**Kick-off: lidar robot vacuum cleaner with damp mopping**

A consumer brand wants a robot for flats with hard floors and low-pile carpet, for owners who want daily cleaning without random driving. It maps rooms with a laser scanner, sweeps, vacuums and damp-mops in one pass. The brand sells and services it, and a contract maker builds it. Volume is 30,000 a year.

**Cleaning**
- Suction of at least 2,500 Pa at the blower with the flow shut off.
- Room for 300 ml of dust and 250 ml of water. The user empties and fills both without turning the robot over.
- Dirt along skirting boards must be reached.

**Getting about**
- Passes under furniture 110 mm off the floor.
- Turns on the spot in a 400 mm gap, soft parts excepted.
- Drives at 0.25 m/s or more and crosses 18 mm door sills.
- Stops at stairs.
- Notices a knock from the front or either side, and tells left from right, with no more than 5 N at the nose.

**Body and power**
- No more than 3.5 kg dry.
- The scanner's housing takes a 50 N push from above or the side.
- 14.4 V battery, 48 W rated power, one hour of cleaning per charge.
- Life of 1,000 cleaning hours in household dust, hair and splashes.

**Must fit**
- The brand's existing dock: 24 V DC, 1 A, with a 38 kHz infrared beacon. Its two sprung contacts press upward, 84 mm apart, 55 mm behind the robot's front edge, and work 8.5 mm above the floor.

**Rules**
- Household appliance safety to IEC 60335-2-2; laser class 1 to IEC 60825-1.

**Cost**
- €90 ex works, without the dock. Owners must be able to change wearing parts and clear hair without tools; the battery may need a screwdriver.

Processes and suppliers are open.

## Design

Coordinates: z is up from the floor, the origin lies under the turret, and the robot drives toward −x.

**1. Loads that the floor sets**

The robot weighs 3.1 kg dry and 3.4 kg with water, so 33 N. The hardest duty is the 18 mm sill. A wheel of 34 mm radius then pushes on an edge √(34² − 16²) = 30 mm ahead of its axle. With half the weight on each wheel that takes 16.7 N × 0.030 m = 0.50 N m. I size the drive for 0.65 N m peak and 0.25 N m continuous. The worst wheel load is the whole robot on one wheel, 33 N.

**2. A round body, because it must turn in 400 mm**

A body with a square front would take a wider roller. But its corners sweep √2 times its width, so a 400 mm gap would limit it to 283 mm. A round body with both wheels on its cross axis can be about 350 mm wide and turn within its own outline. Two side brushes reach 77 mm from their shafts, about 55 mm past the rim, and bring in dirt from the skirting.

**3. Scanner in the middle, dust and water behind**

The scanner sits on the turning centre. A dust bin under a top flap would have to share that place, and only 9 mm remain between the roller housing (top at z 43.5) and the scanner's well (underside at z 52.5). So dust and water share one box that pulls out at the rear, bin above tank. The battery and main board go in front, and the blower stands behind the left wheel beside its vent.

**4. Wheels that follow the floor**

Each wheel hangs on an arm that pivots 58 mm ahead of its axle and drops through 27 degrees, or 28 mm. I want 10 N of spring force at each tyre. The spring pulls 45.3 mm above the pivot, so it needs 10 × 58 / 45.3 = 12.8 N. Dry, that leaves about 10 N on caster, roller and mop cloth. At full drop the arm presses a microswitch, which tells that the robot has been lifted.

A 20 mm caster wheel can't climb the sill. A 31 degree ramp under the nose and two skids beside the caster lift it on. The tyres' grooves run right across, so that their blocks hook on to the edge.

**5. Reduction inside the arm**

The wheel needs 84 rpm for 0.3 m/s. Brushless motors or metal gears would spend the cost target here, so I take a brushed 370 motor and moulded gears. Three stages of 12 to 48 teeth give 64 to 1, and the motor runs at 5,400 rpm, under its rated 6,000. Two stages of 8 to 1 would need a 96-tooth wheel on the axle; with its case it would hang less than 3 mm off the floor.

- At 0.65 N m the last mesh carries 650 / 14.4 = 45 N. With a form factor of 0.3 that is 45 / (6.2 × 0.6 × 0.3) = 40 MPa at the pinion's root, and 16 MPa at 0.25 N m.
- Acetal and PA6 alternate, so that no gear runs on its own material.
- The axle bends by 33 × 10.5 / 12.0 = 29 MPa at the inner bush, low for steel. Sintered bushes carry it.
- The gear case is itself the swing arm, which saves a bracket.

**6. A roller that rides the floor without leaking air**

The roller's housing floats on trunnions 44 mm ahead of its axis, from 2 degrees down to 7 degrees up. Its nozzle therefore rises by up to 9 mm, and a sliding seal would wear and clog. A soft TPE bellows with two folds joins it to a fixed throat.

The motor stands 47.7 mm from the roller. One 4 to 1 gear pair over that distance needs a wheel of 38 mm radius, but the roller's axis is only 20 mm above the floor. A toothed belt, 14 to 56 teeth, spans it. The roller turns at 1,400 rpm, and 0.05 N m takes 7.3 W of the motor's 11 W. A sealed ball bearing carries the driven end.

**7. One box for dirt, water and filter**

Air passes the roller, bellows, a silicone flap, the dust chamber, mesh, sponge and HEPA filter, then the blower. The flap falls shut when the air stops, so dust stays in when the box comes out.

The tank hangs under the bin by two studs in keyholes. It must slide 7 mm sideways to come off, and the bay leaves only about 1 mm a side, so it can't come loose in use. The pump lies in a dry pocket of the tank and gets its current through sprung contacts, so no cable reaches the box.

With the box out, a hand in the bay could reach the turning roller through the throat. So a Hall switch stands ahead of the bay's front wall and senses a magnet in the bin through it. Without the magnet its signal blocks roller and blower directly, even if the controller hangs. A lever switch could be pressed by that same hand.

**8. A bumper that feels the sides**

A bumper that only slides back would miss side knocks. This one has a flange with four V-shaped windows round four pegs, which lets it move 4 mm back, 2.2 mm to each side, and turn. A steel leaf, 7 × 0.3 mm with two 32 mm wings, gives about 0.55 N/mm. Formed 5 degrees beyond its fitted shape, it pushes with 1.5 N at rest and 3.7 N at full travel. A light-barrier switch on each side tells left from right.

**9. Roof over the scanner**

The scanner is bought as a class 1 unit. Its cap stands on three posts across a 6 mm slot. Under a 50 N side push the posts see about 7 MPa. More posts would be stiffer and blind the scanner more.

**10. Energy and wiring**

Four 18650 cells of 3.5 Ah hold 14.4 V × 3.5 Ah = 50.4 Wh. Cells of 2.6 Ah cost less, but their 37 Wh would last only 47 minutes at 48 W. Eight of them would need a second bay of 38 × 70 × 38 mm and strain the cost target. The main board lies over the battery with its sockets along the edges. Leads run over the wheel hoods, with slack where they reach the arms and the roller housing. Two plated brass pads meet the dock, and a rocker switch cuts the 14.4 V drives.

**Making it, at 30,000 a year**

- Body, cases, inlet duct, bin and tank: injection moulding in ABS or PC, mostly 2 to 2.4 mm walls with 0.6 degrees of draft. The tank's lid and the bin's fixed rear cover are welded on.
- Gears, pulleys and caster: moulded acetal and PA6. Gears, axles and wheels serve both sides; the gear cases are mirrored and need a tool each.
- Tyres and brush hubs: TPE moulded over hard cores.
- Roller core, blades and guard lip: extruded and cut to length.
- Axles and caster stem: cold-headed steel.
- Leaf spring, charging pads and straps: stamped.
- Gaskets, sponge and cloth: die-cut.
- Bought: motors, blower, scanner, pump, battery, sensors, bearings, filter.

**Assembly and service**

1. Build the wheel arms, roller unit, blower and box as units.
2. Fit caster, pads, sensors and bumper spring to the chassis.
3. Lay in the arms, screw down the hoods and hook the springs.
4. Strap in the roller unit; add brush drives, blower, duct, side panels and main board.
5. Close the upper shell with five screws from below.
6. Fit scanner, cover, buttons and bumper; snap on the top plate.
7. From below, add bumper strip, battery, hatch, guard and brushes. The box slides in last.

Brushes snap off, the roller comes out behind two latches, and the caster pulls out. The battery hatch has two screws.

**Check against the brief**

- Height 110 mm: met, 100 mm.
- Turning gap 400 mm: met, 357 mm swept by the bumper strip.
- Mass 3.5 kg: met, 3.1 kg.
- Speed 0.25 m/s: met by ratio, 0.3 m/s.
- Sill 18 mm: the nose edge stands at 21 mm and the torque suffices, 0.50 of 0.65 N m; grip to be tested. Smooth rubber would need a friction of 30 / 16 = 1.9 and slip, so the tyres' blocks must hold, and be made deeper if they don't.
- Dust 300 ml: met, about 365 ml: 250 before the filter, 50 beside it and 65 over the tank.
- Water 250 ml: met, about 300 ml (112 cm² × 28 mm, less the pump's pocket). The box draws out at the rear, so the robot stays on its wheels.
- Suction: the blower is rated at 3,000 Pa; to be tested.
- One hour at 48 W: not shown. 50.4 / 48 gives 63 minutes at nominal capacity, but at 3.3 A cells give less. Cells that have lost 5% no longer reach it at full power, and the hour has to be tested under load. The pack must grow or the average draw fall.
- Skirting: the brushes reach it; pick-up to be tested.
- Low-pile carpet: open. Nothing lifts the damp cloth, so the owner must first take off the mop holder, or the map must bar carpets; drag to be tested.
- Stairs: four cliff sensors, two in the nose and two ahead of the wheels' axles; to be tested.
- Knock, 5 N: 3.7 N by calculation at the nose; side knocks to be tested.
- Turret, 50 N: the posts hold, with 7 MPa from the side and about 1 MPa from above against some 40 for ABS; cover screws and shell to be tested.
- 1,000 hours: to be tested, above all the PA6 pinions at peak torque and the motors' brushes, whose life the makers must state.
- Dock: met, pads 84 mm apart at z 8.5 and 178 − 123 = 55 mm behind the front edge, with a charger for 24 V and two 38 kHz receivers.
- Safety and laser rules: to be tested, and with them how long the roller runs on when the box comes out. Bars over the fan's eye leave at most 9.5 mm, which stops the 12 mm test finger; a child's probe of 8.6 mm passes, so three evenly spaced bars are needed, with gaps of 6.5 mm.
- Tool-free care: met for brushes, roller, caster, filter and cloth; missed for the tyres, which are moulded on to pressed-on wheels. Before release the wheels must unclip by hand, which needs free room that the roller unit now takes, unless the brand agrees to have its service change them. A wheel must slide 14 mm inward off its axle and has 1.5 mm; how wheels and roller unit can share the width has to be worked out.
- €90: not costed; parts, tools and labour have to be priced before release. Brushed motors, moulded gears, shared wheel parts and four cells serve it.

A weak spot I accept: the roller sits 10 mm left of centre to make room for its belt.

Still open: one turret post stands straight ahead, each post shades laser and receiver in turn, and the slot masks part of the receiving lens. Range and blind angles must be measured under the cover; if the map suffers, the posts must be thinner or the slot taller.

A weak spot I don't accept: the pressed-on wheels. Their change is due before release and isn't in the model yet.

design.py (build123d, millimetres) builds the pieces and their assembly, and ends with product, the parts list, where each made piece names the folder of its shop programs. Its other words: bodies: what moves as one, the first standing still; joins: how the copies of a body hold; joints: a tree, each at 0 in the pose drawn; stops: copies that meet at the end of a range; couples: gears, screws, belts and cables; followers: pushed along until they touch; rolls: how it runs on the floor; springs: their two ends; cables: drawn only; order: each copy with the way it comes from, and how far; show: about six seconds of the product at work; along: threaded on before the wire is fixed; bends: pressed aside as the other moves; limbs: a latch, tab or flap that bends as part of its piece; yearly: how many are made in a year; spec: the ratings, loads, sizes and flows of such a product; drives: what moves each axis. Part 1 of 4:

FILE: design.py
"""Lidar robot vacuum cleaner with its combined dust and water box. It drives toward -x; its left side is at -y."""
from functools import cache
from math import acos, atan2, cos, degrees, hypot, pi, radians, sin, sqrt, tan

from build123d import *


DRAFT = 0.6
WALL = 2
SIDES = (-1, 1)  # left, right
PILOT, CLEAR, BOSS = 2.3, 3.2, 6.4  # 2.9 thread-forming screw: pilot, clearance hole, boss
SMALL_PILOT, SMALL_CLEAR, SMALL_BOSS = 1.75, 2.5, 5.2  # 2.2 thread-forming screw
SUNK_HEAD = {2.9: 5.5, 2.2: 3.8}  # countersunk heads, ISO 7050
EAR = 2  # thickness of a screwed lug

# Outside
BODY_R, SKIRT_R = 174, 174.5
SKIRT_Z, SEAM_Z, LEDGE_Z, TOP_Z, HEIGHT = 12, 60, 76, 79, 100
LEDGE_R, CREST_R, CREST_Z = 163, 169, 82
SIDE_WALL = 2.4
RIM_X, GAP_SLANT = 13, 4  # the rear rim starts here
PLATE_R, PLATE_Z = 157, 76.6
WELL_R, CAP_R, DISC_R, DISC_T = 42, 37, 34, 0.4
SLOT_Z = (83, 89)
TURRET_POSTS = (60, 180, 300)
BUTTONS = {"power": (-122, 28), "home": (-90, 22)}  # x, ring diameter
RING_W = 1.6
BUMPER_X, BUMPER_END, BUMPER_Z, BUMPER_MID = -2.5, 7.5, 13, 50
WINDOW_HALF, WINDOW_Z, WINDOW_T = 52.5, (25, 56), 1.4
STRIP_R, STRIP_Z, STRIP_END, STRIP_NOSE_Z = 175.7, (11, 24), 2.5, 21  # at the nose its lower edge clears a sill of 20
PANEL_TURN, PANEL_HALF = 25, 61.5
GROOVE_Z, GROOVE_H, GROOVE_X = range(26, 51, 6), 3, (-52, 53)
VENT_X = (-2, 33)
SOUND_X, SOUND_Z, SOUND_PITCH = -31, 35, 4.2
BOX_Y, BIN_Z, HOLDER_Z = 119.3, 39.3, 17
BRUSH_AT, BRUSH_R, BRUSH_PHASE = (-89, 124), 77, 47

# Chassis
FLOOR_Z, FLOOR_TOP, FLOOR_R = 10, 12.5, 155
CHASSIS_R, KNEE_Z, SILL_Z, CHASSIS_Z = 168.5, 22.5, 23.3, 47
POST_Z = 21
NOSE_Z, NOSE_SLOPE, SKID_X, SKID_Y, SKID_Z = 22, 31, (-128, -113.5), 23.2, 4.3  # a ramp and two skids lift the caster on to a sill
BAY_X, BAY_Y, BAY_STEP, BAY_Z, STEP_Z = (41.4, 104), 120.2, -51, 45, 39
BATTERY, BATTERY_X, BATTERY_ROOF = (38, 70, 38), -90, 50.5
HATCH_SCREWS = [(BATTERY_X, s * 43) for s in SIDES]
SHELL_SCREWS, TUBE_Z = [(-100, -60), (-100, 60), (-56, -25), (50, -146), (50, 146)], 42
PAD_AT, PAD_T, PAD_Z, PAD_W, PAD_HALF, PAD_PITCH = (-123, 42), 0.5, 8.5, 14, 8, 29
CLIFF_R, CLIFF_ANGLE, CLIFF_EAR = 148, 18, 14
FLANK_CLIFF, FLANK_LIFT = (-26, 157), 11  # the outer cliff sensors lie ahead of the axle and outside the tyres
EYE_R, EYE_Z, EYE_LUG, EYE_ANGLES, NOSE_EYE = 163, 26, 9.5, (10, 44.5), (-146, 68)
TRIP_R, TRIP_Z, TRIP_ANGLE = 158, 39, 35
SWITCH_PITCH, SWITCH_H, SWITCH_PEG, SWITCH_PILOT = 6.5, 5.8, 1.9, 1.4  # 13 x 6 microswitch and bump sensor: a peg and a 1.7 screw in their 2 mm holes
BUFFER_R, BUFFER_ANGLE = 169.7, 18
LEAF_X, LEAF_T, LEAF_Z, LEAF_ROOT, LEAF_WING, LEAF_ANGLE, LEAF_BEND = -167, 0.3, (36, 46), 12, 32, 2, 1.8
LEAF_SCREWS = [(-153, s * 5.5) for s in SIDES]
ROCKER_AT, ROCKER_Z, ROCKER_CUT = (65, 132.5), 14.5, (19.4, 13)  # cut-out of a 21 x 15 rocker switch
POLE_Y, POLE_Z, POLE_PITCH = 22, 37, 4  # the battery's contacts
FORK_AT, HOOD_FORK = (-34, -77), (33, 112)  # cable guides
BOARD_Z, BOARD_T, BOARD_X, BOARD_Y = 56, 1.6, (-150, -64), 76
BOARD_SCREWS = [(x, s * y) for x, y in ((-143, 13), (-116, 70), (-70, 68)) for s in SIDES]

# Upper shell
DECK_Z, DECK_TOP = 71.6, 74
WELL_X, WELL_Y, WELL_Z = 36, (-70, 50), 54.5
LIDAR_Z, LIDAR_MOTOR_Y, LIDAR_BELT_Z, LIDAR_PULLEYS = 67, -52, 71.5, (27.5, 5.5)
LIDAR_SCREWS = [(s * x, y) for x, y in ((28, -24), (28, 26)) for s in SIDES]
CUP_Z = 69
SERVICE_X, SERVICE_Y, SERVICE_Z = -68, 19, 57  # through this opening lidar and buttons are plugged in, when the shell is on
RIB_X, RIB_Y, RIB_R = (60, 85, 110), (15, 45, 75, 100), 152
TURRET_SCREWS = [(s * x, y) for x, y in ((28, -44), (24, 42)) for s in SIDES]
HOOK_Z, HOOKS = 66, [((135, 0), 0), *[((56, s * 120), s * 90) for s in SIDES], *[((-100, s * 84), 180) for s in SIDES]]  # place, way of the barb
BUMPER_TRAVEL, BUMPER_SWAY, BUMPER_YAW, VEE_ANGLE, PEG_D, RIM_FLANGE_R = 4, 2.2, 0.6, 50, 4.4, 143
BUMPER_PEGS = [(-x, s * y) for x, y in ((132.5, 69), (38, 146)) for s in SIDES]
STRIP_SCREW_R, STRIP_ANGLES, STRIP_BOSS_Z = 169.5, (108, 128, 147, 213, 232, 252), 18.5
KEY_Z, KEY_X, KEY_Y, KEY_SCREWS = 65, (-140, -70), 13, [(-136, 0), (-106, 0), (-76, 0)]
KEY_TRAVEL, KEY_PLAY, KEY_HOLE, KEY_FLANGE, KEY_WELL_Z = 0.25, 0.4, 2.7, (73.9, 75.1), 73.1

# Wheel modules. An arm's own origin is on its axle, in the motor's face; z points outward.
WHEEL_R, WHEEL_W, RIM_R, ARM_Y, TREAD_BLOCKS = 34, 18, 29, 128, 20
MODULE, PINION_TEETH, GEAR_TEETH, SHIFT, BACKLASH = 0.6, 12, 48, 0.3, 0.06
CENTRES, TRAIN_ANGLE = MODULE * (PINION_TEETH + GEAR_TEETH) / 2, 167
GEAR_Z, GEAR_W, GEAR_PLAY = (8.6, 5.2, 2.6), (6.2, 3, 2.2), 0.2  # output gear, second gear, first gear
CASE_R, NOSE_R, CASE_H, PIN_Z = 17.5, 13.5, 15.2, -0.4
PIVOT, FINGER, FINGER_D = (-58, -13), (-68, 32.3), 6.4
RISE, DROP = 1, 27  # the arms stand off their upper stops, so that the weight which their springs leave over presses on caster and mop
PIVOT_Z = WHEEL_R + PIVOT[1]
HOOD_X, HOOD_Y, HOOD_ROOF, HOOD_TOP, HUMP_TOP = (-76, -26, 39), (87.5, 104.5, 152), 60.8, 62.6, 71.3
HOOD_SCREWS = [(-68, 82), (0, 157.5), (44.5, 132)]
SPRING_Y, SPRING_POST_X, SPRING_D, SPRING_WIRE = 138, 20, 6.4, 0.8
SPRING_PIN_D, SPRING_NOTCH = 4, (1.5, 1.2)  # the spring's hooks go round two pins; the notch in the arm's pin: radius of its floor, width
DROP_SWITCH = (-37.7, 110.5)

# Roller unit. Its own origin is on the roller's axis.
ROLLER_R, CORE_R, CORE_Y, CAP_T = 20, 10, (-88, 68), 1.6
TUNNEL_R, TUNNEL_Y, LEG = 21.5, (-96, 72), 14
FLOAT_X, SAG, FLOAT, FLOAT_ARMS, STRAP_PITCH, TRUNNION = -44, 2, 7, (-58, 18), 12, 5
REST_X, REST_Y = 35, (-48, 62)
GUARD_HEEL, GUARD_NOSE, RAMP_SLOPE = -19, -31, 30  # the ramps under guard and tank slide over sills
GUARD_HOOK_Y, GUARD_LATCH_Y, KEEPER_X = (-76, 0), (-88, 52), 31.7
BLADE_ROOM = 1.5  # between the blades' ends and the guard's opening
NOZZLE_Y, NOZZLE_X, NOZZLE_H, BEAD = 36, 27.6, 20, 1
THROAT_X, THROAT_Y, THROAT_RIM = (37.5, 39.5), 45, 4
BELT_Y, ROLLER_MOTOR, BELT_PITCH, BELT_TEETH = 74, (44, 18.4), 1.5, (56, 14)
SHELF_Z, SHELF_SCREWS = 26.5, [(s * 9, 66) for s in SIDES]

# Caster, side brush drives and air path
CASTER_X, CASTER_ROOF, CASTER_TRAIL, CASTER_R, STEM_TOP = -137, 31, 5.5, 10, 41
BRUSH_MOTOR_AT, BRUSH_SCREWS = (-94, 93), [(-81.5, 77), (-103, 76)]
FAN_AT, FAN_R, FAN_Z, FAN_EAR_Z = (68, -94), 30, (24, 40), 24
FAN_EARS, FAN_EAR_R = (20, 125, 210), 36
DUCT_Y, DUCT_Z, DUCT_LUG, DUCT_SCREWS = (-115, -69), (41.6, 58.5), 2.8, [(58, -59), (80, -59)]
EXHAUST_X, EXHAUST_Z, EXHAUST_D, EXHAUST_SQUEEZE = (-8, 35), (23.9, 53.9), (146, 166), 0.5
SPEAKER_Z, SPEAKER_D = 38, 164.5
PANEL_SCREWS = {-1: [(-52, -151), (40.5, -151)], 1: [(-52, -151), (30, -158)]}

# Combined box
BIN_X, BIN_STEP, BIN_TOP, LID_TOP, BIN_FOOT = (42, 104.5, 106.7), -50, 57.7, 59.6, 12.7
LID_END, GASKET_Z, GASKET = 103.5, 56.3, 2  # the lid's sponge strip is squeezed by 30%
FILTER_X, FILTER_Y, FILTER_SEAL = (80, 95.5), (-47.2, 61.5), ((112.5, 45.8), (102.5, 35.8), 5)  # seal: outside, opening, thickness
DIVIDER_X, DIVIDER_T = 116, 1.64  # over the tank, the wall between dirty and clean air turns here toward the latch's pocket
HINGE_X, HINGE_Z, HINGE_Y, HINGE_BAR, LID_OPEN = 106, 57.35, range(-39, 100, 46), 2, 100  # the lid's rear edge
CLIP_Y, CLIP_W, CLIP_SWING, LID_CATCH, TAB_Z = 35, 14, 6, 47, (49.4, 51)  # its one clip, in front
FLAP_Z, FLAP_T, FLAP_STUDS, FLAP_STUD_D, FLAP_OPEN = 42, 0.8, [(s * 20, 5.5) for s in SIDES], 3, 70  # the studs lie above the flap's hinge
LATCH_PIVOT, LATCH_X, LATCH_Y, LATCH_SWING, LATCH_SPRING_X = (130, 55.6), 156, 12, 5, 147
LATCH_HOOK, LATCH_LEAN, LATCH_PAD, THUMB_Z = 1.8, 12, 45.1, 67.5  # the hook's face is square to the line from the pivot
TANK_X, TANK_Z, TANK_TOP, CLOTH_T, TAPE_T = 105.5, 7, 37.3, 3, 1
TANK_RAMP_Z, MOP_X = FLOOR_Z + 0.3, 113.2  # one ramp runs from the chassis's floor over tank and mop holder into the cloth
BOX_PEGS, BOX_PEG_D = [(128, -88), (128, 88), (152, -30)], 3.8
FILL_AT, ANCHOR_Y, DISH_Y = (132, 25), -21, 23  # from the filler: the plug's anchor, and the dish under its tab
TANK_STUDS, STUD_D, STUD_HEAD, STUD_SLIDE = [(130, -93), (130, 86)], 6, 9, 7  # the tank hangs in two keyholes; the bay's walls keep it there
MAGNETS, MAGNET_D, MAGNET_H = [(130, s * 74.5) for s in SIDES], 8, 2
PUMP_X, PUMP_Z, PUMP_D, PUMP_HALF, PUMP_SHOULDER, SEAL_BORE, DRIPS = 128.5, 20.3, 15, 18, 10.5, 13.6, [(146, s * 45) for s in SIDES]
CONTACT_Y, CONTACT_HALF, CONTACT_PITCH, TARGET_D = -61, (6.2, 3.5), 6, 4.6  # on the pump's axis; the box has 1.2 of side play


def polar(r, angle):
    return r * cos(radians(angle)), r * sin(radians(angle))


def fall(depth):
    """How far a drafted face falls away over that depth."""
    return depth * tan(radians(DRAFT))


def turn(point, angle):
    return polar(hypot(*point), degrees(atan2(point[1], point[0])) + angle)


def along(angle, t, across=0):
    return turn((t, across), angle)


def outline(*corners):
    """A flat face through corners (x, y) or (x, y, radius)."""
    if sum(a[0] * b[1] - b[0] * a[1] for a, b in zip(corners, corners[1:] + corners[:1])) < 0:
        corners = corners[::-1]
    face = Face(Wire.make_polygon([(c[0], c[1], 0) for c in corners]))
    for x, y, r in (c for c in corners if len(c) > 2 and c[2]):
        face = face.fillet_2d(r, [face.vertices().sort_by_distance((x, y, 0))[0]])
    return face


def rect(x0, x1, y0, y1, r=0):
    return outline((x0, y0, r), (x1, y0, r), (x1, y1, r), (x0, y1, r))


def disc(r, at=(0, 0)):
    return Face(Wire.make_circle(r, Plane((*at, 0))))


def slot(a, b, r):
    angle = degrees(atan2(b[1] - a[1], b[0] - a[0]))
    p = lambda c, k: Vector(c) + Vector(polar(r, angle + k))
    return Face(Wire([Edge.make_line(p(a, -90), p(b, -90)), Edge.make_three_point_arc(p(b, -90), p(b, 0), p(b, 90)),
                      Edge.make_line(p(b, 90), p(a, 90)), Edge.make_three_point_arc(p(a, 90), p(a, 180), p(a, 270))]))


def pad(face, z0, z1, draft=DRAFT):
    """An extrusion that has the face's size at z0 and narrows toward z1."""
    face = face if face.normal_at().Z > 0 else -face
    way = (0, 0, abs(z1 - z0))
    solid = Solid.extrude_taper(face, way, draft) if draft else Solid.extrude(face, way)
    return (solid if z1 > z0 else solid.mirror(Plane.XY)).translate((0, 0, z0))


def block(x0, x1, y0, y1, z0, z1, r=0, draft=DRAFT):
    return pad(rect(x0, x1, y0, y1, r), z0, z1, draft)


def brick(x0, x1, y0, y1, z0, z1, r=0):
    return block(x0, x1, y0, y1, z0, z1, r, 0)


def pin(d, z0, z1, at=(0, 0), draft=DRAFT):
    """A round boss or hole of diameter d at z0 that narrows toward z1."""
    plane, h = Plane((*at, z0), (1, 0, 0), (0, 0, 1 if z1 > z0 else -1)), abs(z1 - z0)
    return Solid.make_cone(d / 2, d / 2 - h * tan(radians(draft)), h, plane) if draft else Solid.make_cylinder(d / 2, h, plane)


def rod(d, z0, z1, at=(0, 0)):
    return pin(d, z0, z1, at, 0)


def seat(d, mouth, floor, at=(0, 0), lead=8):
    """A bore that is straight along its last 3 mm; the rest is a lead-in."""
    grip = floor + (2.9 if mouth > floor else -2.9)
    return pin(d + 2 * abs(mouth - grip) * tan(radians(lead)), mouth, grip, at, lead).fuse(rod(d, grip, floor, at))


def sunk(d, clear, at, z):
    """The hole for a countersunk screw that enters upward at z."""
    head = SUNK_HEAD[d]
    return Pos(*at, z) * turned((0, -1), (head / 2, -1), (head / 2, 0.2), (clear / 2, 0.2 + (head - clear) / 2), (clear / 2, 3), (0, 3))


def rod_y(d, y0, y1, x, z):
    return Plane.XZ * rod(d, -y0, -y1, (x, z))


def turned(*section, start=0, end=360):
    """A revolve about z of the section (r, z) or (r, z, radius)."""
    return Solid.revolve(Plane.XZ * outline(*section), end - start, Axis.Z).rotate(Axis.Z, start)


def tube(r0, r1, z0, z1, start=0, end=360):
    return turned((r0, z0), (r1, z0), (r1, z1), (r0, z1), start=start, end=end)


def spun(solid, angle):
    return solid.rotate(Axis.Z, angle)


def behind(x):
    """All that lies behind the seam that crosses the rim at x. Toward the top plate the seam slants forward."""
    half = [(x - GAP_SLANT, PLATE_R), (x, CREST_R), (x, 300), (300, 300)]
    return pad(outline(*half, *[(u, -v) for u, v in half[::-1]]), SEAM_Z - 50, HEIGHT).translate((-fall(50), 0, 0))


def rounded_path(corners, radius):
    """The ends of the straights and bends of a path through corners, each with its direction."""
    corners = [Vector(c) for c in corners]
    ways = [(b - a).normalized() for a, b in zip(corners, corners[1:])]
    legs = [0] + [radius * tan(radians(a.get_angle(b)) / 2) for a, b in zip(ways, ways[1:])] + [0]
    fits = [min(1, ((b - a).length - 0.4) / max(p + q, 0.01)) for a, b, p, q in zip(corners, corners[1:], legs, legs[1:])]
    points = [(corners[0], ways[0])]
    for k in range(1, len(ways)):
        leg = legs[k] * min(fits[k - 1], fits[k])
        points += [(corners[k] - ways[k - 1] * leg, ways[k - 1]), (corners[k] + ways[k] * leg, ways[k])]
    return points + [(corners[-1], ways[-1])]


def both(points):
    return [(x, s * y) for s in SIDES for x, y in points]


def front(angles):
    return [180 - s * a for s in SIDES for a in angles]


def cut(solids):
    add(solids, mode=Mode.SUBTRACT)


def keep(solid):
    add(solid, mode=Mode.INTERSECT)


def at_hooks(solid):
    return [Pos(*p) * spun(solid, angle) for p, angle in HOOKS]


def on(place, *point):
    return (place * Pos(*point)).position


def under_nose(lift=0, top=NOSE_Z):
    """What lies under the nose's ramp, which levels out at the height top; all of it lifted by so much."""
    x = lambda z: (NOSE_Z - z) / tan(radians(NOSE_SLOPE)) - CHASSIS_R
    return Plane.XZ * pad(outline((x(0), lift), (x(top), top + lift), (-200, top + lift), (-200, lift)), -200, 200, 0)


def mirrored(part):
    with BuildPart() as other:
        add(part)
        mirror(about=Plane.XZ, mode=Mode.REPLACE)
    return other.part


# Places that follow from the sizes
AXLE, SECOND, FIRST, MOTOR = (along(TRAIN_ANGLE, k * CENTRES) for k in range(4))
LID_SCREWS = [along(TRAIN_ANGLE, t, a) for t, a in ((9, -18.5), (9, 18.5), (46, 17))]
MOTOR_SCREWS = [along(TRAIN_ANGLE, 3 * CENTRES, s * 8.5) for s in SIDES]
FINGER_DOWN = PIVOT[0] + turn((FINGER[0] - PIVOT[0], FINGER[1] - PIVOT[1]), -DROP)[0]
BELT_ANGLE, BELT_SPAN = degrees(atan2(ROLLER_MOTOR[1], ROLLER_MOTOR[0])), hypot(*ROLLER_MOTOR)
BELT_R = [n * BELT_PITCH / (2 * pi) - 0.25 for n in BELT_TEETH]
COVER_SCREWS = [along(BELT_ANGLE, 29, s * 12) for s in SIDES]
ROLLER_MOTOR_SCREWS = [along(BELT_ANGLE, BELT_SPAN, s * 8) for s in SIDES]
STRAP_Y = (FLOAT_ARMS[0] - 6, FLOAT_ARMS[1] + 6)
STRAP_Z = ROLLER_R + TRUNNION / 2 + 0.15
STRAP_SCREWS = [(FLOAT_X + s * STRAP_PITCH / 2, y) for y in STRAP_Y for s in SIDES]
PAD_SCREWS = both([(PAD_AT[0], PAD_AT[1] + s * PAD_PITCH / 2) for s in SIDES])
NOSE_CLIFFS = [Rot(0, 0, 180 - s * CLIFF_ANGLE) * Pos(CLIFF_R, 0) * Rot(0, 0, 90 + 90 * s) for s in SIDES]
FLANK_CLIFFS = [Pos(*p, FLANK_LIFT) * Rot(0, 0, -90) for p in both([FLANK_CLIFF])]
CLIFF_SCREWS = [tuple(on(place, 0, CLIFF_EAR, POST_Z)) for place in NOSE_CLIFFS + FLANK_CLIFFS]
EYES = [Rot(0, 0, a) * Pos(EYE_R, 0, EYE_Z) for a in front(EYE_ANGLES)] + [Pos(*p, EYE_Z) * Rot(0, 0, 180) for p in both([NOSE_EYE])]
BOX_SENSOR, BOX_MAGNET = Pos(35.8, 95, EYE_Z), Pos(42.4, 95, EYE_Z + 4.3) * Plane.YZ.location  # on either side of the bay's front wall
EYE_SCREWS = [tuple(on(place, -EYE_LUG, 0))[:2] for place in EYES + [BOX_SENSOR]]
EYE_EAR_Z = EYE_Z + 2
TRIPS = list(zip(front([TRIP_ANGLE]), SIDES))  # angle and side
TRIP_SCREWS, DROP_SCREW = [along(a, TRIP_R, SWITCH_PITCH / 2) for a, _ in TRIPS], (DROP_SWITCH[0], DROP_SWITCH[1] + SWITCH_PITCH / 2)
FAN_SCREWS = [tuple(Vector(FAN_AT) + Vector(polar(FAN_EAR_R, a + PANEL_TURN)))[:2] for a in FAN_EARS]
PANEL_POSTS = [(x, s * -y) for s in SIDES for x, y in (turn(p, PANEL_TURN) for p in PANEL_SCREWS[s])]
STRIP_SCREWS = [polar(STRIP_SCREW_R, a) for a in STRIP_ANGLES]
LOW_POSTS = both(HOOD_SCREWS) + both(BRUSH_SCREWS) + PAD_SCREWS
POSTS = ([(p, POST_Z) for p in LOW_POSTS] + [((x, y), z) for x, y, z in CLIFF_SCREWS] + [(p, STRAP_Z) for p in STRAP_SCREWS]
         + [(p, FAN_EAR_Z) for p in FAN_SCREWS] + [(p, EYE_EAR_Z) for p in EYE_SCREWS])
TALL_POSTS = [(p, DUCT_Z[0] + fall(BAY_X[1] - p[0])) for p in DUCT_SCREWS] + [(p, BAY_Z) for p in PANEL_POSTS] + [(p, BOARD_Z) for p in BOARD_SCREWS[2:]]
CASTER_POSTS = [(p, BOARD_Z) for p in BOARD_SCREWS[:2]] + [(p, LEAF_Z[1]) for p in LEAF_SCREWS]


def hood_plan(inset=0, side=1):
    (x0, x1, x2), (y0, y1, y2), k = HOOD_X, HOOD_Y, inset
    corners = ((x0 + k, y0 + k, 5 - k), (x1 - k, y0 + k, 4 - k), (x1 - k, y1 + k, 1 + k), (x2 - k, y1 + k, 6 - k), (x2 - k, y2 - k, 14 - k), (x0 + k, y2 - k, 14 - k))
    return outline(*[(x, side * y, r) for x, y, r in corners])


# ---------------------------------------------------------------- body

def chassis_pockets():
    """What opens downward in the chassis."""
    half_x, half_y = BATTERY[0] / 2 + 1, BATTERY[1] / 2 + 3
    return [*[pad(hood_plan(WALL - 0.1, s), FLOOR_Z - 1, PIVOT_Z + 0.5) for s in SIDES],
            block(BATTERY_X - half_x, BATTERY_X + half_x, -half_y, half_y, FLOOR_Z - 1, BATTERY_ROOF, 2),
            pin(42, FLOOR_Z - 1, CASTER_ROOF, (CASTER_X, 0)),
            *[pin(7.2, FLOOR_Z - 1, TUBE_Z - 2.5, p) for p in SHELL_SCREWS],
            *[pin(4.2, FLOOR_Z - 1, z - 11, p) for p, z in TALL_POSTS],
            *[pin(PILOT + 0.1, FLOOR_Z - 1, FLOOR_Z + 9, p) for p in HATCH_SCREWS],
            Pos(*ROCKER_AT) * block(-11, 11, -8, 8, FLOOR_Z - 1, ROCKER_Z, 1)]


@cache
def make_chassis():
    """The tray that carries all modules."""
    root, rib, inner, rest = FLOOR_TOP - 1, 2.4, CHASSIS_R - 2.3, ROLLER_R - (REST_X - FLOAT_X) * sin(radians(SAG))
    half_x, half_y = BATTERY[0] / 2 + 1 + WALL, BATTERY[1] / 2 + 3 + WALL
    with BuildPart() as chassis:
        add(turned((0, FLOOR_Z), (CHASSIS_R, FLOOR_Z), (CHASSIS_R, KNEE_Z), (CHASSIS_R - 0.3, CHASSIS_Z), (inner + 0.2, CHASSIS_Z), (inner - 0.1, SILL_Z + 0.5), (FLOOR_R - 1, FLOOR_TOP), (0, FLOOR_TOP)))
        add(under_nose(FLOOR_TOP - FLOOR_Z) & rod(2 * inner + 1, root, SILL_Z))
        # the wall stands only behind the bumper, with notches for spring, sensors and switches
        cut(block(RIM_X - 1, 200, -200, 200, CHASSIS_Z + 1, SILL_Z))
        cut([block(-175, -155, -38, 38, CHASSIS_Z + 1, EYE_Z - 0.5)]
            + [spun(block(160, 175, -7.5, 7.5, CHASSIS_Z + 1, EYE_Z - 0.5), a) for a in front(EYE_ANGLES[1:])]
            + [block(x - 20, x + 6, y - 7.5, y + 7.5, CHASSIS_Z + 1, EYE_Z - 0.5) for x, y in both([NOSE_EYE])]
            + [spun(block(160, 175, -9 * s - 16.5, -9 * s + 16.5, CHASSIS_Z + 1, TRIP_Z), a) for a, s in TRIPS])
        y = SWITCH_PITCH / 2
        add([spun(s, a) for a in front([TRIP_ANGLE]) for s in (block(TRIP_R - 2.5, inner + 1, -y - 1.45, -y + 1.45, root, TRIP_Z), rod(SWITCH_PEG, TRIP_Z - 1, TRIP_Z + 3, (TRIP_R, -y)),
                                                               pin(5.2, root, TRIP_Z, (TRIP_R, y)), block(TRIP_R + 1.5, inner + 1, y - 1.1, y + 1.1, root, TRIP_Z))])
        cut([pin(SWITCH_PILOT, TRIP_Z, TRIP_Z - 4.5, p) for p in TRIP_SCREWS])
        add([spun(block(inner + 1, BUFFER_R, -1.5, 1.5, KNEE_Z, 32), a) for a in front([BUFFER_ANGLE])])  # low stops of the bumper
        # collars under the wheel hoods, battery bay, caster dome
        cut([pad(hood_plan(-0.5, s), CHASSIS_Z + 1, PIVOT_Z) for s in SIDES])
        add([pad(hood_plan(-0.1, s), root, PIVOT_Z) for s in SIDES])
        add([block(BATTERY_X - half_x, BATTERY_X + half_x, -half_y, half_y, root, BATTERY_ROOF + WALL, 4),
             pin(46, root, CASTER_ROOF + 2.5, (CASTER_X, 0)), pin(9, CASTER_ROOF + 1, STEM_TOP, (CASTER_X, 0))])
        # walls of the box's bay, with the box's stops and the rests of the roller housing
        add([block(BAY_X[0] - rib, BAY_X[0], BAY_STEP - rib, 100, root, BAY_Z), block(BAY_X[0] - rib, BAY_X[1], BAY_STEP - rib, BAY_STEP, root, STEP_Z),
             block(BAY_X[1] - rib, BAY_X[1], -BAY_Y - rib, BAY_STEP, root, STEP_Z), block(BAY_X[1] - rib, 114, -BAY_Y - rib, -BAY_Y, root, STEP_Z),
             block(BAY_X[0] + 1, 114, BAY_Y, BAY_Y + rib, root, STEP_Z)])
        add([block(BAY_X[0] - 1, BIN_X[0] + 0.45, y - 1, y + 1, root, 20) for y in (-44, 90)] + [block(32, BAY_X[0] - 1, y - 1.2, y + 1.2, root, rest) for y in REST_Y])
        add([block(THROAT_X[0] - 2.2, BAY_X[0] - 1, s * (THROAT_Y - 2), s * (THROAT_Y + 2.5), root, BAY_Z) for s in SIDES])  # they back the throat
        cut([block(THROAT_X[0] - 0.32, 50, -THROAT_Y - 0.4, THROAT_Y + 0.4, BAY_Z + 1, ROLLER_R - THROAT_RIM),
             block(98, 106, CONTACT_Y - CONTACT_HALF[0] - 0.26, CONTACT_Y + CONTACT_HALF[0] + 0.26, STEP_Z + 1, PUMP_Z - CONTACT_HALF[1])])
        # posts and tubes for the screws, cradles for the roller housing
        add([pin(BOSS + 0.2, root, z, p) for p, z in POSTS] + [pin(BOSS + 1, root, z, p) for p, z in TALL_POSTS]
            + [pin(BOSS + 0.2, CASTER_ROOF + 1, z, p) for p, z in CASTER_POSTS] + [pin(BOSS + 0.2, root, POST_Z, p) for p in HATCH_SCREWS] + [pin(11, root, TUBE_Z, p) for p in SHELL_SCREWS])
        add([block(FLOAT_X - 6, FLOAT_X + 6, y + way * 1.9, y + way * 4.5, root, STRAP_Z) for y, way in zip(FLOAT_ARMS, SIDES)])
        r = TRUNNION / 2 + 0.1
        cut([Plane.XZ * pad(outline((FLOAT_X - r, ROLLER_R - r, r - 0.05), (FLOAT_X + r, ROLLER_R - r, r - 0.05), (FLOAT_X + r + 0.15, 30), (FLOAT_X - r - 0.15, 30)), -y - 5, -y + 5, 0) for y in STRAP_Y])
        add([place * block(-4.7, 4.7, -9.6, 9.6, root - FLANK_LIFT, FLOOR_TOP) for place in FLANK_CLIFFS])  # seats of the outer cliff sensors, against the collars
        add([block(FLANK_CLIFF[0] - 9.5, FLANK_CLIFF[0] + 9.5, s * (HOOD_Y[2] - 1), s * (HOOD_Y[2] + 1), root, PIVOT_Z) for s in SIDES])
        # well of the power switch, fork for the cables, stiffening ribs
        add([Pos(*ROCKER_AT) * block(-13, 13, -11, 10, root, ROCKER_Z + WALL, 2), Pos(*FORK_AT) * block(-1.5, 1.5, -5.6, 5.6, root, 63)])
        cut(Pos(*FORK_AT) * block(-3, 3, -3.3, 3.3, 64, 54.3))
        add([block(-69, -33, y - 0.8, y + 0.8, root, 17) for y in (-38, 0, 38)] + [block(-60, -58.4, -84, 30, root, 17)])
        # for climbing sills: a bevel all round, a flatter ramp under the nose, and skids that carry it on beside the caster
        skid = outline((-150, root), (-150, SKID_Z), (SKID_X[0], SKID_Z), (SKID_X[1], FLOOR_Z - WALL - 0.2), (SKID_X[1] + 0.1, root))
        add([Plane.XZ * pad(skid, -30, 30, 0) & block(-160, -100, s * SKID_Y - 1.2, s * SKID_Y + 1.2, root, 0) for s in SIDES])
        cut([turned((FLOOR_R, FLOOR_Z), (CHASSIS_R, KNEE_Z), (190, KNEE_Z), (190, 0), (FLOOR_R, 0)), under_nose()])
        cut(chassis_pockets())
        add([block(BATTERY_X + u - 0.8, BATTERY_X + u + 0.8, s * (BATTERY[1] / 2 + 0.05), s * (half_y - 1), BATTERY_ROOF + 1, FLOOR_TOP) for u in (-8, 4) for s in SIDES])
        cut([rod_y(4.2, s * (HOOD_Y[0] - 1), s * (HOOD_Y[2] + 1), PIVOT[0], PIVOT_Z) for s in SIDES])
        cut([pin(PILOT + 0.08, z, max(z - 9, FLOOR_TOP), p) for p, z in POSTS + TALL_POSTS] + [pin(PILOT + 0.08, z, CASTER_ROOF + 2.5, p) for p, z in CASTER_POSTS])
        cut([rod(4.2, CASTER_ROOF - 1, STEM_TOP + 1, (CASTER_X, 0)), pin(5.6, CASTER_ROOF - 0.3, CASTER_ROOF + 1.5, (CASTER_X, 0), 25)])  # the lead-in closes the caster's grip ring
        cut([rod(CLEAR, TUBE_Z - 3, TUBE_Z + 1, p) for p in SHELL_SCREWS] + [block(BATTERY_X + 17, BATTERY_X + 24, POLE_Y - 6.7, POLE_Y + 6.7, BOARD_Z, POLE_Z - 4)])
        # openings in the floor: box, roller, brush shafts, pads, cliff sensors, power switch
        z0, z1 = FLOOR_Z - 1, FLOOR_TOP + 0.5
        cut([pad(outline((BAY_X[1] + 0.05, -BAY_Y + 0.05), (200, -BAY_Y + 0.05), (200, BAY_Y - 0.05), (92, BAY_Y - 0.05), (92, 110), (BAY_X[1] + 0.05, 98)), z0, SILL_Z + 1, 0),
             pad(outline((GUARD_NOSE - 1.2, -85, 1), (-25.3, -85, 1), (-25.3, -103.3, 2), (31, -103.3, 2), (31, 86, 2), (-38, 86, 1), (-38, 72, 1), (GUARD_NOSE - 1.2, 72, 1)), z0, z1, 0),
             *[brick(28, 38, y - 8, y + 8, z0, z1, 2) for y in GUARD_LATCH_Y],
             *[pin(12.5, z0, 20, p) for p in both([BRUSH_AT])],
             *[brick(x - PAD_W / 2 - 0.3, x + PAD_W / 2 + 0.3, y - PAD_HALF - 0.3, y + PAD_HALF + 0.3, z0, z1) for x, y in both([PAD_AT])],
             *[place * brick(-3, 3, -7.5, 7.5, z0, z1, 1) for place in NOSE_CLIFFS], *[place * block(-3.1, 3.1, -7.6, 7.6, FLOOR_TOP, z0 - FLANK_LIFT, 1) for place in FLANK_CLIFFS],
             Pos(*ROCKER_AT, ROCKER_Z + 1) * Box(*ROCKER_CUT, 3, mode=Mode.PRIVATE)])
    return chassis.part


def rim_section(foot):
    """Outer and inner line of the raised rim, from the seam to the ledge."""
    return ([(BODY_R - 0.15, foot), (BODY_R - 1, 73, 30), (CREST_R + 1.3, CREST_Z + 1.2, 2.6), (LEDGE_R, LEDGE_Z)],
            [(LEDGE_R + 0.6, DECK_TOP + 0.3), (CREST_R - 0.8, 78.2), (CREST_R - 0.1, 78.2), (BODY_R - 3.2, 72.5)])


def shell_pockets():
    """What opens upward in the upper shell."""
    return [block(-WELL_X, WELL_X, *WELL_Y, DECK_TOP + 0.5, WELL_Z, 8), *[pin(4.6, LEDGE_Z + 0.5, TUBE_Z + 9.5, p) for p in SHELL_SCREWS],
            *at_hooks(block(-3, 0.15, -5.5, 5.5, DECK_TOP + 0.5, HOOK_Z)), *[pin(d + 0.2, DECK_TOP + 0.5, KEY_WELL_Z, (x, 0)) for x, d in BUTTONS.values()],
            block(SERVICE_X, 4 - WELL_X, -SERVICE_Y, SERVICE_Y, DECK_TOP + 0.5, SERVICE_Z, 3)]


def thumb_notch():
    """In the rear rim, over the box's latch."""
    return block(BODY_R - 6, BODY_R + 20, -LATCH_Y - 0.4, LATCH_Y + 0.4, SEAM_Z - 1, THUMB_Z) & Plane.YZ * brick(-LATCH_Y - 0.5, LATCH_Y + 0.5, 0, THUMB_Z, 0, 200, 5)


@cache
def make_upper_shell():
    outer, inner = rim_section(SEAM_Z)
    under, skirt = DECK_Z + 1, CHASSIS_R - 0.3
    with BuildPart() as shell:
        add(turned((0, DECK_Z), (skirt - 2.4, DECK_Z), (skirt - 2.1, CHASSIS_Z), (skirt, CHASSIS_Z), (skirt - 0.3, DECK_TOP, 1), (0, DECK_TOP)) - behind(RIM_X))
        add(turned((0, DECK_Z), (155, DECK_Z), (157, DECK_TOP + 0.3), *inner, (BODY_R - SIDE_WALL, SEAM_Z), *outer, (154, LEDGE_Z), (153, DECK_TOP), (0, DECK_TOP)) & behind(RIM_X))
        # lidar well, screw tubes, catches for the top plate and the box
        add([block(-WELL_X - WALL, WELL_X + WALL, WELL_Y[0] - WALL, WELL_Y[1] + WALL, under, WELL_Z - WALL, 10), *[pin(7.6, under, TUBE_Z, p) for p in SHELL_SCREWS],
             *at_hooks(block(-4.5, 1.7, -7, 7, under, HOOK_Z)), *[pin(SMALL_BOSS, under, KEY_Z + BOARD_T, p) for p in KEY_SCREWS]])
        lean = (LATCH_HOOK + 0.3) * tan(radians(LATCH_LEAN))
        catch = outline((LATCH_X, SEAM_Z), (LATCH_X + 2, SEAM_Z), (LATCH_X + 2.2, DECK_TOP + 1), (LATCH_X - lean - 0.15, DECK_TOP + 1), (LATCH_X - lean, SEAM_Z + LATCH_HOOK + 0.3))
        add(Plane.XZ * pad(catch, -13, 13, 0) & block(150, 165, -LATCH_Y, LATCH_Y, DECK_TOP + 1, SEAM_Z))
        cut(thumb_notch())
        # ribs that stiffen the deck and guide the box
        add([block(RIB_X[0] - 0.8, sqrt(RIB_R ** 2 - y ** 2), s * y - 0.8, s * y + 0.8, under, SEAM_Z) for y in RIB_Y for s in SIDES]
            + [block(x - 0.75, x + 0.75, -RIB_Y[-1], RIB_Y[-1], under, SEAM_Z + 1) for x in RIB_X])
        rest = ROLLER_R + (TUNNEL_R + WALL) - FLOAT_X * sin(radians(FLOAT))
        add(block(-10, 10, -21, -19, WELL_Z - 1, rest))  # upper stop of the roller housing
        cut(shell_pockets())
        add([pin(BOSS, WELL_Z - 1, z, p) for points, z in ((LIDAR_SCREWS, LIDAR_Z), (TURRET_SCREWS, CUP_Z)) for p in points])
        cut([pin(PILOT + 0.08, z, WELL_Z, p) for points, z in ((LIDAR_SCREWS, LIDAR_Z), (TURRET_SCREWS, CUP_Z)) for p in points]
            + [pin(PILOT + 0.08, TUBE_Z, TUBE_Z + 8, p) for p in SHELL_SCREWS] + [pin(SMALL_PILOT + 0.05, KEY_Z + BOARD_T, under, p) for p in KEY_SCREWS]
            + [rod(12, DECK_Z - 1, DECK_TOP + 1, (x, 0)) for x, _ in BUTTONS.values()])
        # ribs that carry the top plate, and the bumper's stop pegs
        add([turned((r - 0.8, under), (r + 0.8, under), (r + 0.7, PLATE_Z), (r - 0.7, PLATE_Z), start=a0, end=a1) for r, a0, a1 in ((138.5, -175, 175), (95, -165, 165))])
        add([pin(PEG_D, under, PLATE_Z - 0.3, p) for p in BUMPER_PEGS])
    return shell.part


@cache
def make_top_plate():
    with BuildPart() as plate:
        with BuildSketch(Plane.XY.offset(PLATE_Z)):
            Circle(PLATE_R)
            Circle(WELL_R, mode=Mode.SUBTRACT)
            for x, d in BUTTONS.values():
                with Locations((x, 0)):
                    Circle(d / 2 + 0.15, mode=Mode.SUBTRACT)
        extrude(amount=TOP_Z - PLATE_Z)
        rims = plate.edges().group_by(Axis.Z)[-1].sort_by(SortBy.LENGTH)
        fillet(rims[-1], 1.2)
        chamfer(plate.edges().group_by(Axis.Z)[-1].sort_by(SortBy.LENGTH)[:3], 0.5)
        hook = outline((-1.5, PLATE_Z + 1), (-1.3, HOOK_Z - 3), (-0.4, HOOK_Z - 3), (0.8, HOOK_Z - 1.1), (0.8, HOOK_Z - 0.6), (-0.05, HOOK_Z + 0.03), (-0.05, PLATE_Z + 1))
        add(at_hooks(Plane.XZ * pad(hook, -5, 5, 0) & block(-5, 5, -4.9, 4.9, PLATE_Z + 1, HOOK_Z - 4)))  # snap hooks that a lever lifts out
    return plate.part


@cache
def make_turret_cover():
    flange, (low, high), inside = DECK_TOP + 1.8, SLOT_Z, CAP_R - 2.2
    with BuildPart() as cover:
        add(brick(-WELL_R - 2, WELL_R + 2, WELL_Y[0] - 4, WELL_Y[1] + 4, DECK_TOP, flange, 12))
        add([pin(10, flange - 0.5, CUP_Z, p) for p in TURRET_SCREWS])
        cut([rod(2 * CAP_R + 1.2, DECK_TOP - 1, flange + 1)] + [pin(6.6, flange, CUP_Z + EAR, p) for p in TURRET_SCREWS] + [rod(CLEAR, CUP_Z - 1, flange, p) for p in TURRET_SCREWS])
        add(turned((CAP_R + 0.6, DECK_TOP), (WELL_R - 0.3, DECK_TOP), (WELL_R - 0.4, TOP_Z - 0.2), (CAP_R + 1.6, TOP_Z + 0.4, 2.5), (CAP_R + 1.45, low), (CAP_R + 0.35, low)))
        add(turned((0, HEIGHT - 2.4), (inside - 0.2, HEIGHT - 2.4, 1.2), (inside, high), (CAP_R, high), (CAP_R - 0.15, HEIGHT, 2.6), (DISC_R + 0.1, HEIGHT), (DISC_R + 0.1, HEIGHT - DISC_T), (0, HEIGHT - DISC_T)))
        # each post runs on inside ring and cap, from the flange to the ceiling
        post = turned((inside - 0.85, DECK_TOP), (CAP_R + 1, DECK_TOP), (CAP_R + 1, low - 1.5), (CAP_R + 0.6, low), (CAP_R - 0.05, high), (CAP_R - 0.1, high + 1), (CAP_R - 1, HEIGHT - 2), (inside - 1.1, HEIGHT - 2), start=-10, end=10)
        add([spun(post & block(30, 45, -2.5, 2.5, HEIGHT - 2, DECK_TOP), a) for a in TURRET_POSTS])
    return cover.part


@cache
def make_turret_disc():
    with BuildPart() as plate:
        with BuildSketch():
            Circle(DISC_R)
        extrude(amount=DISC_T)
    return plate.part


@cache
def make_light_guide():
    """The two lit rings, joined under the top plate."""
    (x0, d0), (x1, d1) = BUTTONS.values()
    with BuildPart() as guide:
        add(pad(slot((x0, 0), (x1, 0), 16), DECK_TOP, PLATE_Z, 0))
        add([pin(d, PLATE_Z - 0.5, TOP_Z - 0.2, (x, 0)) for x, d in BUTTONS.values()])
        cut([pin(d - 2 * RING_W + 0.2, DECK_TOP, TOP_Z, (x, 0), 1.2) for x, d in BUTTONS.values()] + [pin(d + 0.1, DECK_TOP, KEY_FLANGE[1] + KEY_PLAY, (x, 0), 2) for x, d in BUTTONS.values()])
    return guide.part


def button(d):
    r, (foot, shoulder) = d / 2 - RING_W - 0.2, KEY_FLANGE
    with BuildPart() as key:
        add(turned((0, TOP_Z), (r - 0.05, TOP_Z, 0.4), (r, shoulder), (d / 2 - 0.3, shoulder), (d / 2 - 0.3, foot), (r - 1.3, foot), (r - 1.4, TOP_Z - 1.6), (0, TOP_Z - 1.6)))
        add(pin(2.8, TOP_Z - 1, KEY_Z + BOARD_T + 5))  # stem
    return key.part


@cache
def make_power_button():
    return button(BUTTONS["power"][1])


@cache
def make_home_button():
    return button(BUTTONS["home"][1])


def window_plan(grow=0):
    """The dark window as seen from the front."""
    half = BODY_R * sin(radians(WINDOW_HALF)) + grow
    return Plane.YZ * block(-half, half, WINDOW_Z[0] - grow, WINDOW_Z[1] + grow, -200, -100, 2.5, 0)


def window_skin(depth):
    return turned((SKIRT_R - depth, BUMPER_Z), (200, BUMPER_Z), (200, SEAM_Z), (BODY_R - depth, SEAM_Z))


def bumper_openings():
    eyes = [polar(BODY_R, a)[1] for a in front(EYE_ANGLES)] + [y for _, y in both([NOSE_EYE])]
    return [window_plan(0.15) & window_skin(WINDOW_T), *[Plane.YZ * brick(y - 5, y + 5, EYE_Z + 1, EYE_Z + 8, -200, -100, 1.5) for y in eyes]]


def bumper_end():
    return behind(BUMPER_END).mirror(Plane.XY.offset(BUMPER_MID))


def under_bumper(lift=0):
    """Toward the nose the bumper's lower edge rises, and stays a little above the chassis's ramp."""
    return under_nose(lift + 0.5, STRIP_NOSE_Z - 0.5).translate((-BUMPER_X, 0, 0))


@cache
def make_bumper():
    inside = BODY_R - SIDE_WALL
    with BuildPart() as bumper:
        add(turned((SKIRT_R, BUMPER_Z), (BODY_R, SEAM_Z), (inside + 1, SEAM_Z), (inside + 1, SEAM_Z + 1.5), (inside + 0.02, SEAM_Z + 1.5), (inside - 0.45, BUMPER_Z), start=80, end=280))
        cut([bumper_end(), under_bumper(WALL), *bumper_openings()])
        add([spun(pad(slot((STRIP_SCREW_R, 0), (STRIP_SCREW_R + 1, 0), SMALL_BOSS / 2 - 0.3), BUMPER_Z, STRIP_BOSS_Z), a) for a in STRIP_ANGLES])
        cut([rod(SMALL_PILOT, BUMPER_Z - 1, STRIP_BOSS_Z + 1, p) for p in STRIP_SCREWS])
    return bumper.part


@cache
def make_bumper_rim():
    """The bumper's crest, with the flange that floats under the top plate. The spring centres it on the pegs, in the
    points of four V-shaped windows; a blow from any side moves it back, aside and round."""
    (outer, inner), inside, flange = rim_section(SEAM_Z), BODY_R - SIDE_WALL, DECK_TOP + 0.3
    with BuildPart() as rim:
        add(turned(*outer, (RIM_FLANGE_R, LEDGE_Z), (RIM_FLANGE_R, flange), *inner, (inside, SEAM_Z + 1.6), (inside + 1.1, SEAM_Z + 1.6), (inside + 1.1, SEAM_Z), start=80, end=280))
        cut(bumper_end())
        r = PEG_D / 2
        point, half, end = r / sin(radians(VEE_ANGLE)), BUMPER_SWAY + r, -BUMPER_TRAVEL - r
        shoulder = point - half / tan(radians(VEE_ANGLE))
        window = outline((point, 0, r - 0.4), (shoulder, half, r), (end, half, r), (end, -half, r), (shoulder, -half, r))
        cut([Pos(x - BUMPER_X, y) * pad(window, DECK_Z, PLATE_Z, 0) for x, y in BUMPER_PEGS])
    return rim.part


@cache
def make_bumper_window():
    with BuildPart() as window:
        add(turned((SKIRT_R - WINDOW_T, BUMPER_Z), (SKIRT_R, BUMPER_Z), (BODY_R, SEAM_Z), (BODY_R - WINDOW_T, SEAM_Z), start=100, end=260))
        keep(window_plan())
    return window.part


@cache
def make_bumper_strip():
    (low, high), inside = STRIP_Z, SKIRT_R + 0.05
    with BuildPart() as strip:
        add(turned((165.5, low), (STRIP_R - 0.45, low), (STRIP_R + 0.15, low + 0.6), (STRIP_R, high), (inside + 0.1, high), (inside, BUMPER_Z), (165.5, BUMPER_Z), start=80, end=280))
        cut(tube(160, inside - 3.4, 0, high, STRIP_ANGLES[2] + 1.5, STRIP_ANGLES[3] - 1.5))  # the flange stops where the edge rises
        add(tube(inside - 3.4, inside + 0.5, low, high, 120, 240) & under_bumper(WALL))
        cut(under_bumper())
        cut([block(STRIP_END, 60, -200, 200, high + 1, low + 4), block(BUMPER_END, 60, -200, 200, high + 1, 0)])
        cut([sunk(2.2, SMALL_CLEAR, p, low) for p in STRIP_SCREWS])
    return strip.part


def outward(solid):
    """A solid drawn across the side panel, with z as the distance from the robot's middle."""
    return Plane.XZ * solid


def side_panel(vented):
    top, screws = SEAM_Z - 0.2, PANEL_SCREWS[-1 if vented else 1]
    with BuildPart() as panel:
        add(turned((SKIRT_R - SIDE_WALL, SKIRT_Z), (SKIRT_R, SKIRT_Z), (BODY_R, top), (BODY_R - SIDE_WALL, top), start=240, end=300))
        keep(brick(-PANEL_HALF, PANEL_HALF, -200, 0, 0, HEIGHT))
        inside = rod(2 * BODY_R - 2.8, 0, HEIGHT)
        for x, y in screws:  # lugs and ribs
            grow = fall(175 + y)
            plan = outline((x - 3.9, y + 4, 3), (x + 3.9, y + 4, 3), (x + 4.2, -175), (x - 4.2, -175))
            add(outward(block(x - 6, x + 6, BAY_Z - grow, BAY_Z + EAR + grow, 175, -y - 5)) & pad(plan, BAY_Z - 1, BAY_Z + EAR + 1, 0) & inside)
            add((outward(block(x - 0.8, x + 0.8, SKIRT_Z + 2, BAY_Z + 1, 170, 150)) & inside) - rod(2 * CHASSIS_R + 0.06, 0, HEIGHT))  # a rib that bears on the chassis
        cut([rod(CLEAR, BAY_Z - 1, BAY_Z + 3, p) for p in screws])
        if vented:  # seats of exhaust duct and speaker
            (x0, x1), (z0, z1) = EXHAUST_X, EXHAUST_Z
            add([(outward(block(x0 - 0.1, x1 + 0.1, z0 - 0.7, z1 + 0.1, 175, EXHAUST_D[1], 2)) - outward(block(x0 + 4, x1 - 1.8, z0 + 0.55, z1 - 2.2, EXHAUST_D[1], 176, 1))) & inside,
                 (outward(pin(28.4, 175, SPEAKER_D, (SOUND_X, SPEAKER_Z))) - outward(pin(25, SPEAKER_D, 176, (SOUND_X, SPEAKER_Z)))) & inside])
        h = GROOVE_H / 2
        cut([outward(pad(slot((GROOVE_X[0] + h, z), (GROOVE_X[1] - h, z), h), 150, 180, 0)) & window_skin(1.1) for z in GROOVE_Z])
        if vented:
            cut([outward(brick(*VENT_X, z - h + 0.05, z + h - 0.05, 167, 180)) for z in GROOVE_Z])
            holes = [(SOUND_X + (k - 1.5) * SOUND_PITCH, SOUND_Z + s * 3) for k in range(4) for s in SIDES]
            cut([outward(brick(x - 1.1, x + 1.1, z - 1.2, z + 1.2, 165, 180)) for x, z in holes])
    return panel.part


@cache
def make_vent_panel():
    return side_panel(True)


@cache
def make_right_panel():
    return mirrored(side_panel(False))


@cache
def make_battery_hatch():
    with BuildPart() as hatch:
        with BuildSketch():
            RectangleRounded(BATTERY[0] + 8, BATTERY[1] + 29, 5)
        extrude(amount=-0.4)
        extrude(hatch.faces().sort_by(Axis.Z)[0], amount=WALL - 0.4, taper=60)  # it slides over sills
        cut([sunk(2.9, CLEAR, (0, y), -WALL) for _, y in HATCH_SCREWS])
        with BuildSketch():
            with GridLocations(20, 0, 2, 1):
                Rectangle(1.4, BATTERY[1] - 10)
        extrude(amount=1)
    return hatch.part


def strip_section(points, t, r):
    """The section of a bent strip of thickness t, to the left of the path through points; inside bend radius r."""
    ways = [(Vector(b) - Vector(a)).normalized() for a, b in zip(points, points[1:])]
    near, far = [], []
    for k, p in enumerate(points):
        a, b = ways[max(k - 1, 0)], ways[min(k, len(ways) - 1)]
        q = Vector(p) + Vector(0, 0, 1).cross(a + b) * (t / (1 + a.dot(b)))
        bend = a.cross(b).Z
        near.append((*p, 0 if abs(bend) < 1e-9 else r + t * (bend > 0)))
        far.append((q.X, q.Y, 0 if abs(bend) < 1e-9 else r + t * (bend < 0)))
    return outline(*near, *far[::-1])


PAD_END, PAD_RISE = PAD_PITCH / 2 + 4, POST_Z - PAD_Z

@cache
def make_charging_pad():
    path = [(-PAD_END, PAD_RISE), (-PAD_HALF, PAD_RISE), (-PAD_HALF, 0), (PAD_HALF, 0), (PAD_HALF, PAD_RISE), (PAD_END, PAD_RISE)]
    with BuildPart() as contact:
        add(Plane.YZ * pad(strip_section(path, PAD_T, PAD_T), -PAD_W / 2, PAD_W / 2, 0))
        cut([rod(CLEAR, 0, 20, (0, s * PAD_PITCH / 2)) for s in SIDES])
    return contact.part


LEAF_TAB, LEAF_TAB_END, LEAF_W = 9.5, LEAF_SCREWS[0][0] - LEAF_X + 4.5, 7


@cache
def make_bumper_spring():
    """Two wings that push the bumper out; the origin lies in the back of the strip, at its lower edge."""
    tip, rise = polar(LEAF_WING, LEAF_ANGLE), LEAF_Z[1] - LEAF_Z[0]
    with BuildPart() as leaf:
        add(pad(strip_section([(-tip[1], -LEAF_ROOT - tip[0]), (0, -LEAF_ROOT), (0, LEAF_ROOT), (-tip[1], LEAF_ROOT + tip[0])], LEAF_T, LEAF_BEND), 0, LEAF_W, 0))
        add(Plane.XZ * pad(strip_section([(0, 1), (0, rise), (LEAF_TAB_END, rise)], LEAF_T, LEAF_BEND), -LEAF_TAB, LEAF_TAB, 0))
        cut([rod(CLEAR, 0, 20, (x - LEAF_X, y)) for x, y in LEAF_SCREWS])
    return leaf.part


# ---------------------------------------------------------------- wheel modules

def teeth(count, shift):
    """An involute wheel, pressure angle 20 degrees, with a tooth on +x."""
    r, alpha = MODULE * count / 2, radians(20)
    base, tip, root = r * cos(alpha), r + MODULE * (1 + shift), r - MODULE * (1.25 - shift)
    inv = lambda a: tan(a) - a
    half = lambda q: degrees((MODULE * (pi / 2 + 2 * shift * tan(alpha)) - BACKLASH) / (2 * r) + inv(alpha) - inv(acos(min(base / q, 1))))
    low, edges = max(base, root), []
    for a in (360 * k / count for k in range(count)):
        for s in SIDES:
            edges.append(Edge.make_three_point_arc(*[polar(q, a + s * half(q)) for q in (low, (low + tip) / 2, tip)]))
            if root < low:
                edges.append(Edge.make_line(polar(root, a + s * half(low)), polar(low, a + s * half(low))))
        edges.append(Edge.make_line(polar(tip, a - half(tip)), polar(tip, a + half(tip))))
        edges.append(Edge.make_line(polar(root, a + half(low)), polar(root, a + 360 / count - half(low))))
    return Face(Wire(edges))


PINION_W, BUSH_SEAT = 4, 8.92


@cache
def make_motor_pinion():
    with BuildPart() as pinion:
        add(pad(teeth(PINION_TEETH, SHIFT), 0, PINION_W, 0))
        cut(rod(1.9, -1, 5))
    return pinion.part


def cluster_gear(stage):
    """A wheel with the pinion that drives the wheel before it in GEAR_Z."""
    width, top = GEAR_W[stage], GEAR_Z[stage - 1] + GEAR_W[stage - 1] + GEAR_PLAY - GEAR_Z[stage]
    with BuildPart() as gear:
        add([pad(teeth(GEAR_TEETH, -SHIFT), 0, width, 0), pad(teeth(PINION_TEETH, SHIFT), width, top, 0)])
        cut([rod(2.1, -1, top + 1), tube(5, 11.5, 1.8, width + 1)])
    return gear.part


@cache
def make_first_gear():
    return cluster_gear(2)


@cache
def make_second_gear():
    return cluster_gear(1)


@cache
def make_output_gear():
    width = GEAR_W[0]
    with BuildPart() as gear:
        add([pad(teeth(GEAR_TEETH, -SHIFT), 0, width, 0), rod(9, width, width + 0.25)])
        cut([rod(4.94, -1, width + 1), turned((4.9, 2.4), (11.3, 2.4), (11.5, width + 1), (4.7, width + 1))])
    return gear.part


def case_plan(inset=0):
    return slot(AXLE, FIRST, CASE_R - inset), slot(FIRST, MOTOR, NOSE_R - inset)


@cache
def make_left_gear_case():
    """The gear case is the swing arm."""
    tube_end = HOOD_Y[0] + WALL + 0.3 - ARM_Y
    with BuildPart() as case:
        add([pad(f, 0, CASE_H) for f in case_plan()])
        add([pad(slot(MOTOR, FINGER, 4), 0, 3.5), pad(slot(MOTOR, PIVOT, 6), 0, 3.5), pin(8.4, 0, CASE_H, PIVOT), pin(8.4, 0, tube_end, PIVOT)])
        add([pin(SMALL_BOSS + 0.3, 0, CASE_H, p) for p in LID_SCREWS] + [pin(FINGER_D, 0, 6.6, FINGER), pin(SPRING_PIN_D, 6, 14.5, FINGER), pin(4, 0, -10, FINGER), pin(13, 0, -4)])
        cut([pad(f, CASE_H, WALL) for f in case_plan(1.8)])
        add([pin(5, 1, GEAR_Z[1] - GEAR_PLAY, SECOND), pin(5, 1, GEAR_Z[2] - GEAR_PLAY, FIRST), *[pin(5, 0, PIN_Z - 1.1, p) for p in (FIRST, SECOND)]])
        cut([seat(BUSH_SEAT, WALL, -3), rod(5.6, -5, 0), rod(6.5, -1, 3, MOTOR), *[rod(2.8, -1, 3, p) for p in MOTOR_SCREWS], *[rod(1.97, PIN_Z, 7, p) for p in (FIRST, SECOND)]])
        cut([rod(3.96, -2.8, 2.8, PIVOT), pin(5, tube_end, -2.8, PIVOT), pin(4.5, CASE_H, 2.8, PIVOT), *[pin(SMALL_PILOT + 0.06, CASE_H, 2, p) for p in LID_SCREWS]])
        floor, width = SPRING_NOTCH
        cut(Pos(*FINGER, SPRING_Y - ARM_Y) * tube(floor, SPRING_PIN_D, -width / 2, width / 2, 90, 270))  # it keeps the spring's hook on the pin
    return case.part


@cache
def make_right_gear_case():
    return mirrored(make_left_gear_case())


@cache
def make_left_gear_lid():
    top, reach = CASE_H + WALL, HOOD_Y[2] - WALL - 0.3 - ARM_Y
    with BuildPart() as lid:
        add([pad(f, CASE_H, top, 0) for f in (*case_plan(0.15), slot(MOTOR, PIVOT, 4.1), *[disc(SMALL_BOSS / 2, p) for p in LID_SCREWS])])
        add([pin(13, CASE_H + 1, CASE_H + 6.2), pin(7.6, CASE_H + 1, reach, PIVOT, 1.5), pin(5, CASE_H + 1, GEAR_Z[1] + GEAR_W[1] + 2 * GEAR_PLAY, FIRST, 1.5), *[pin(5, CASE_H + 1, top + 1.6, p) for p in (FIRST, SECOND)]])
        cut([seat(BUSH_SEAT, CASE_H, CASE_H + 5), seat(4.05, CASE_H, reach, PIVOT, 2), *[rod(2.05, 8, top + 0.5, p) for p in (FIRST, SECOND)], *[rod(SMALL_CLEAR, CASE_H - 1, top + 1, p) for p in LID_SCREWS]])
    return lid.part


@cache
def make_right_gear_lid():
    return mirrored(make_left_gear_lid())


AXLE_Z, COLLAR_Z, JOURNAL_R = (-18, 20), (2.15, 3.75), 2.48
WHEEL_Z, HUB_END, HUB_BORE = (-2 - WHEEL_W, -2), -4.2, 4.5
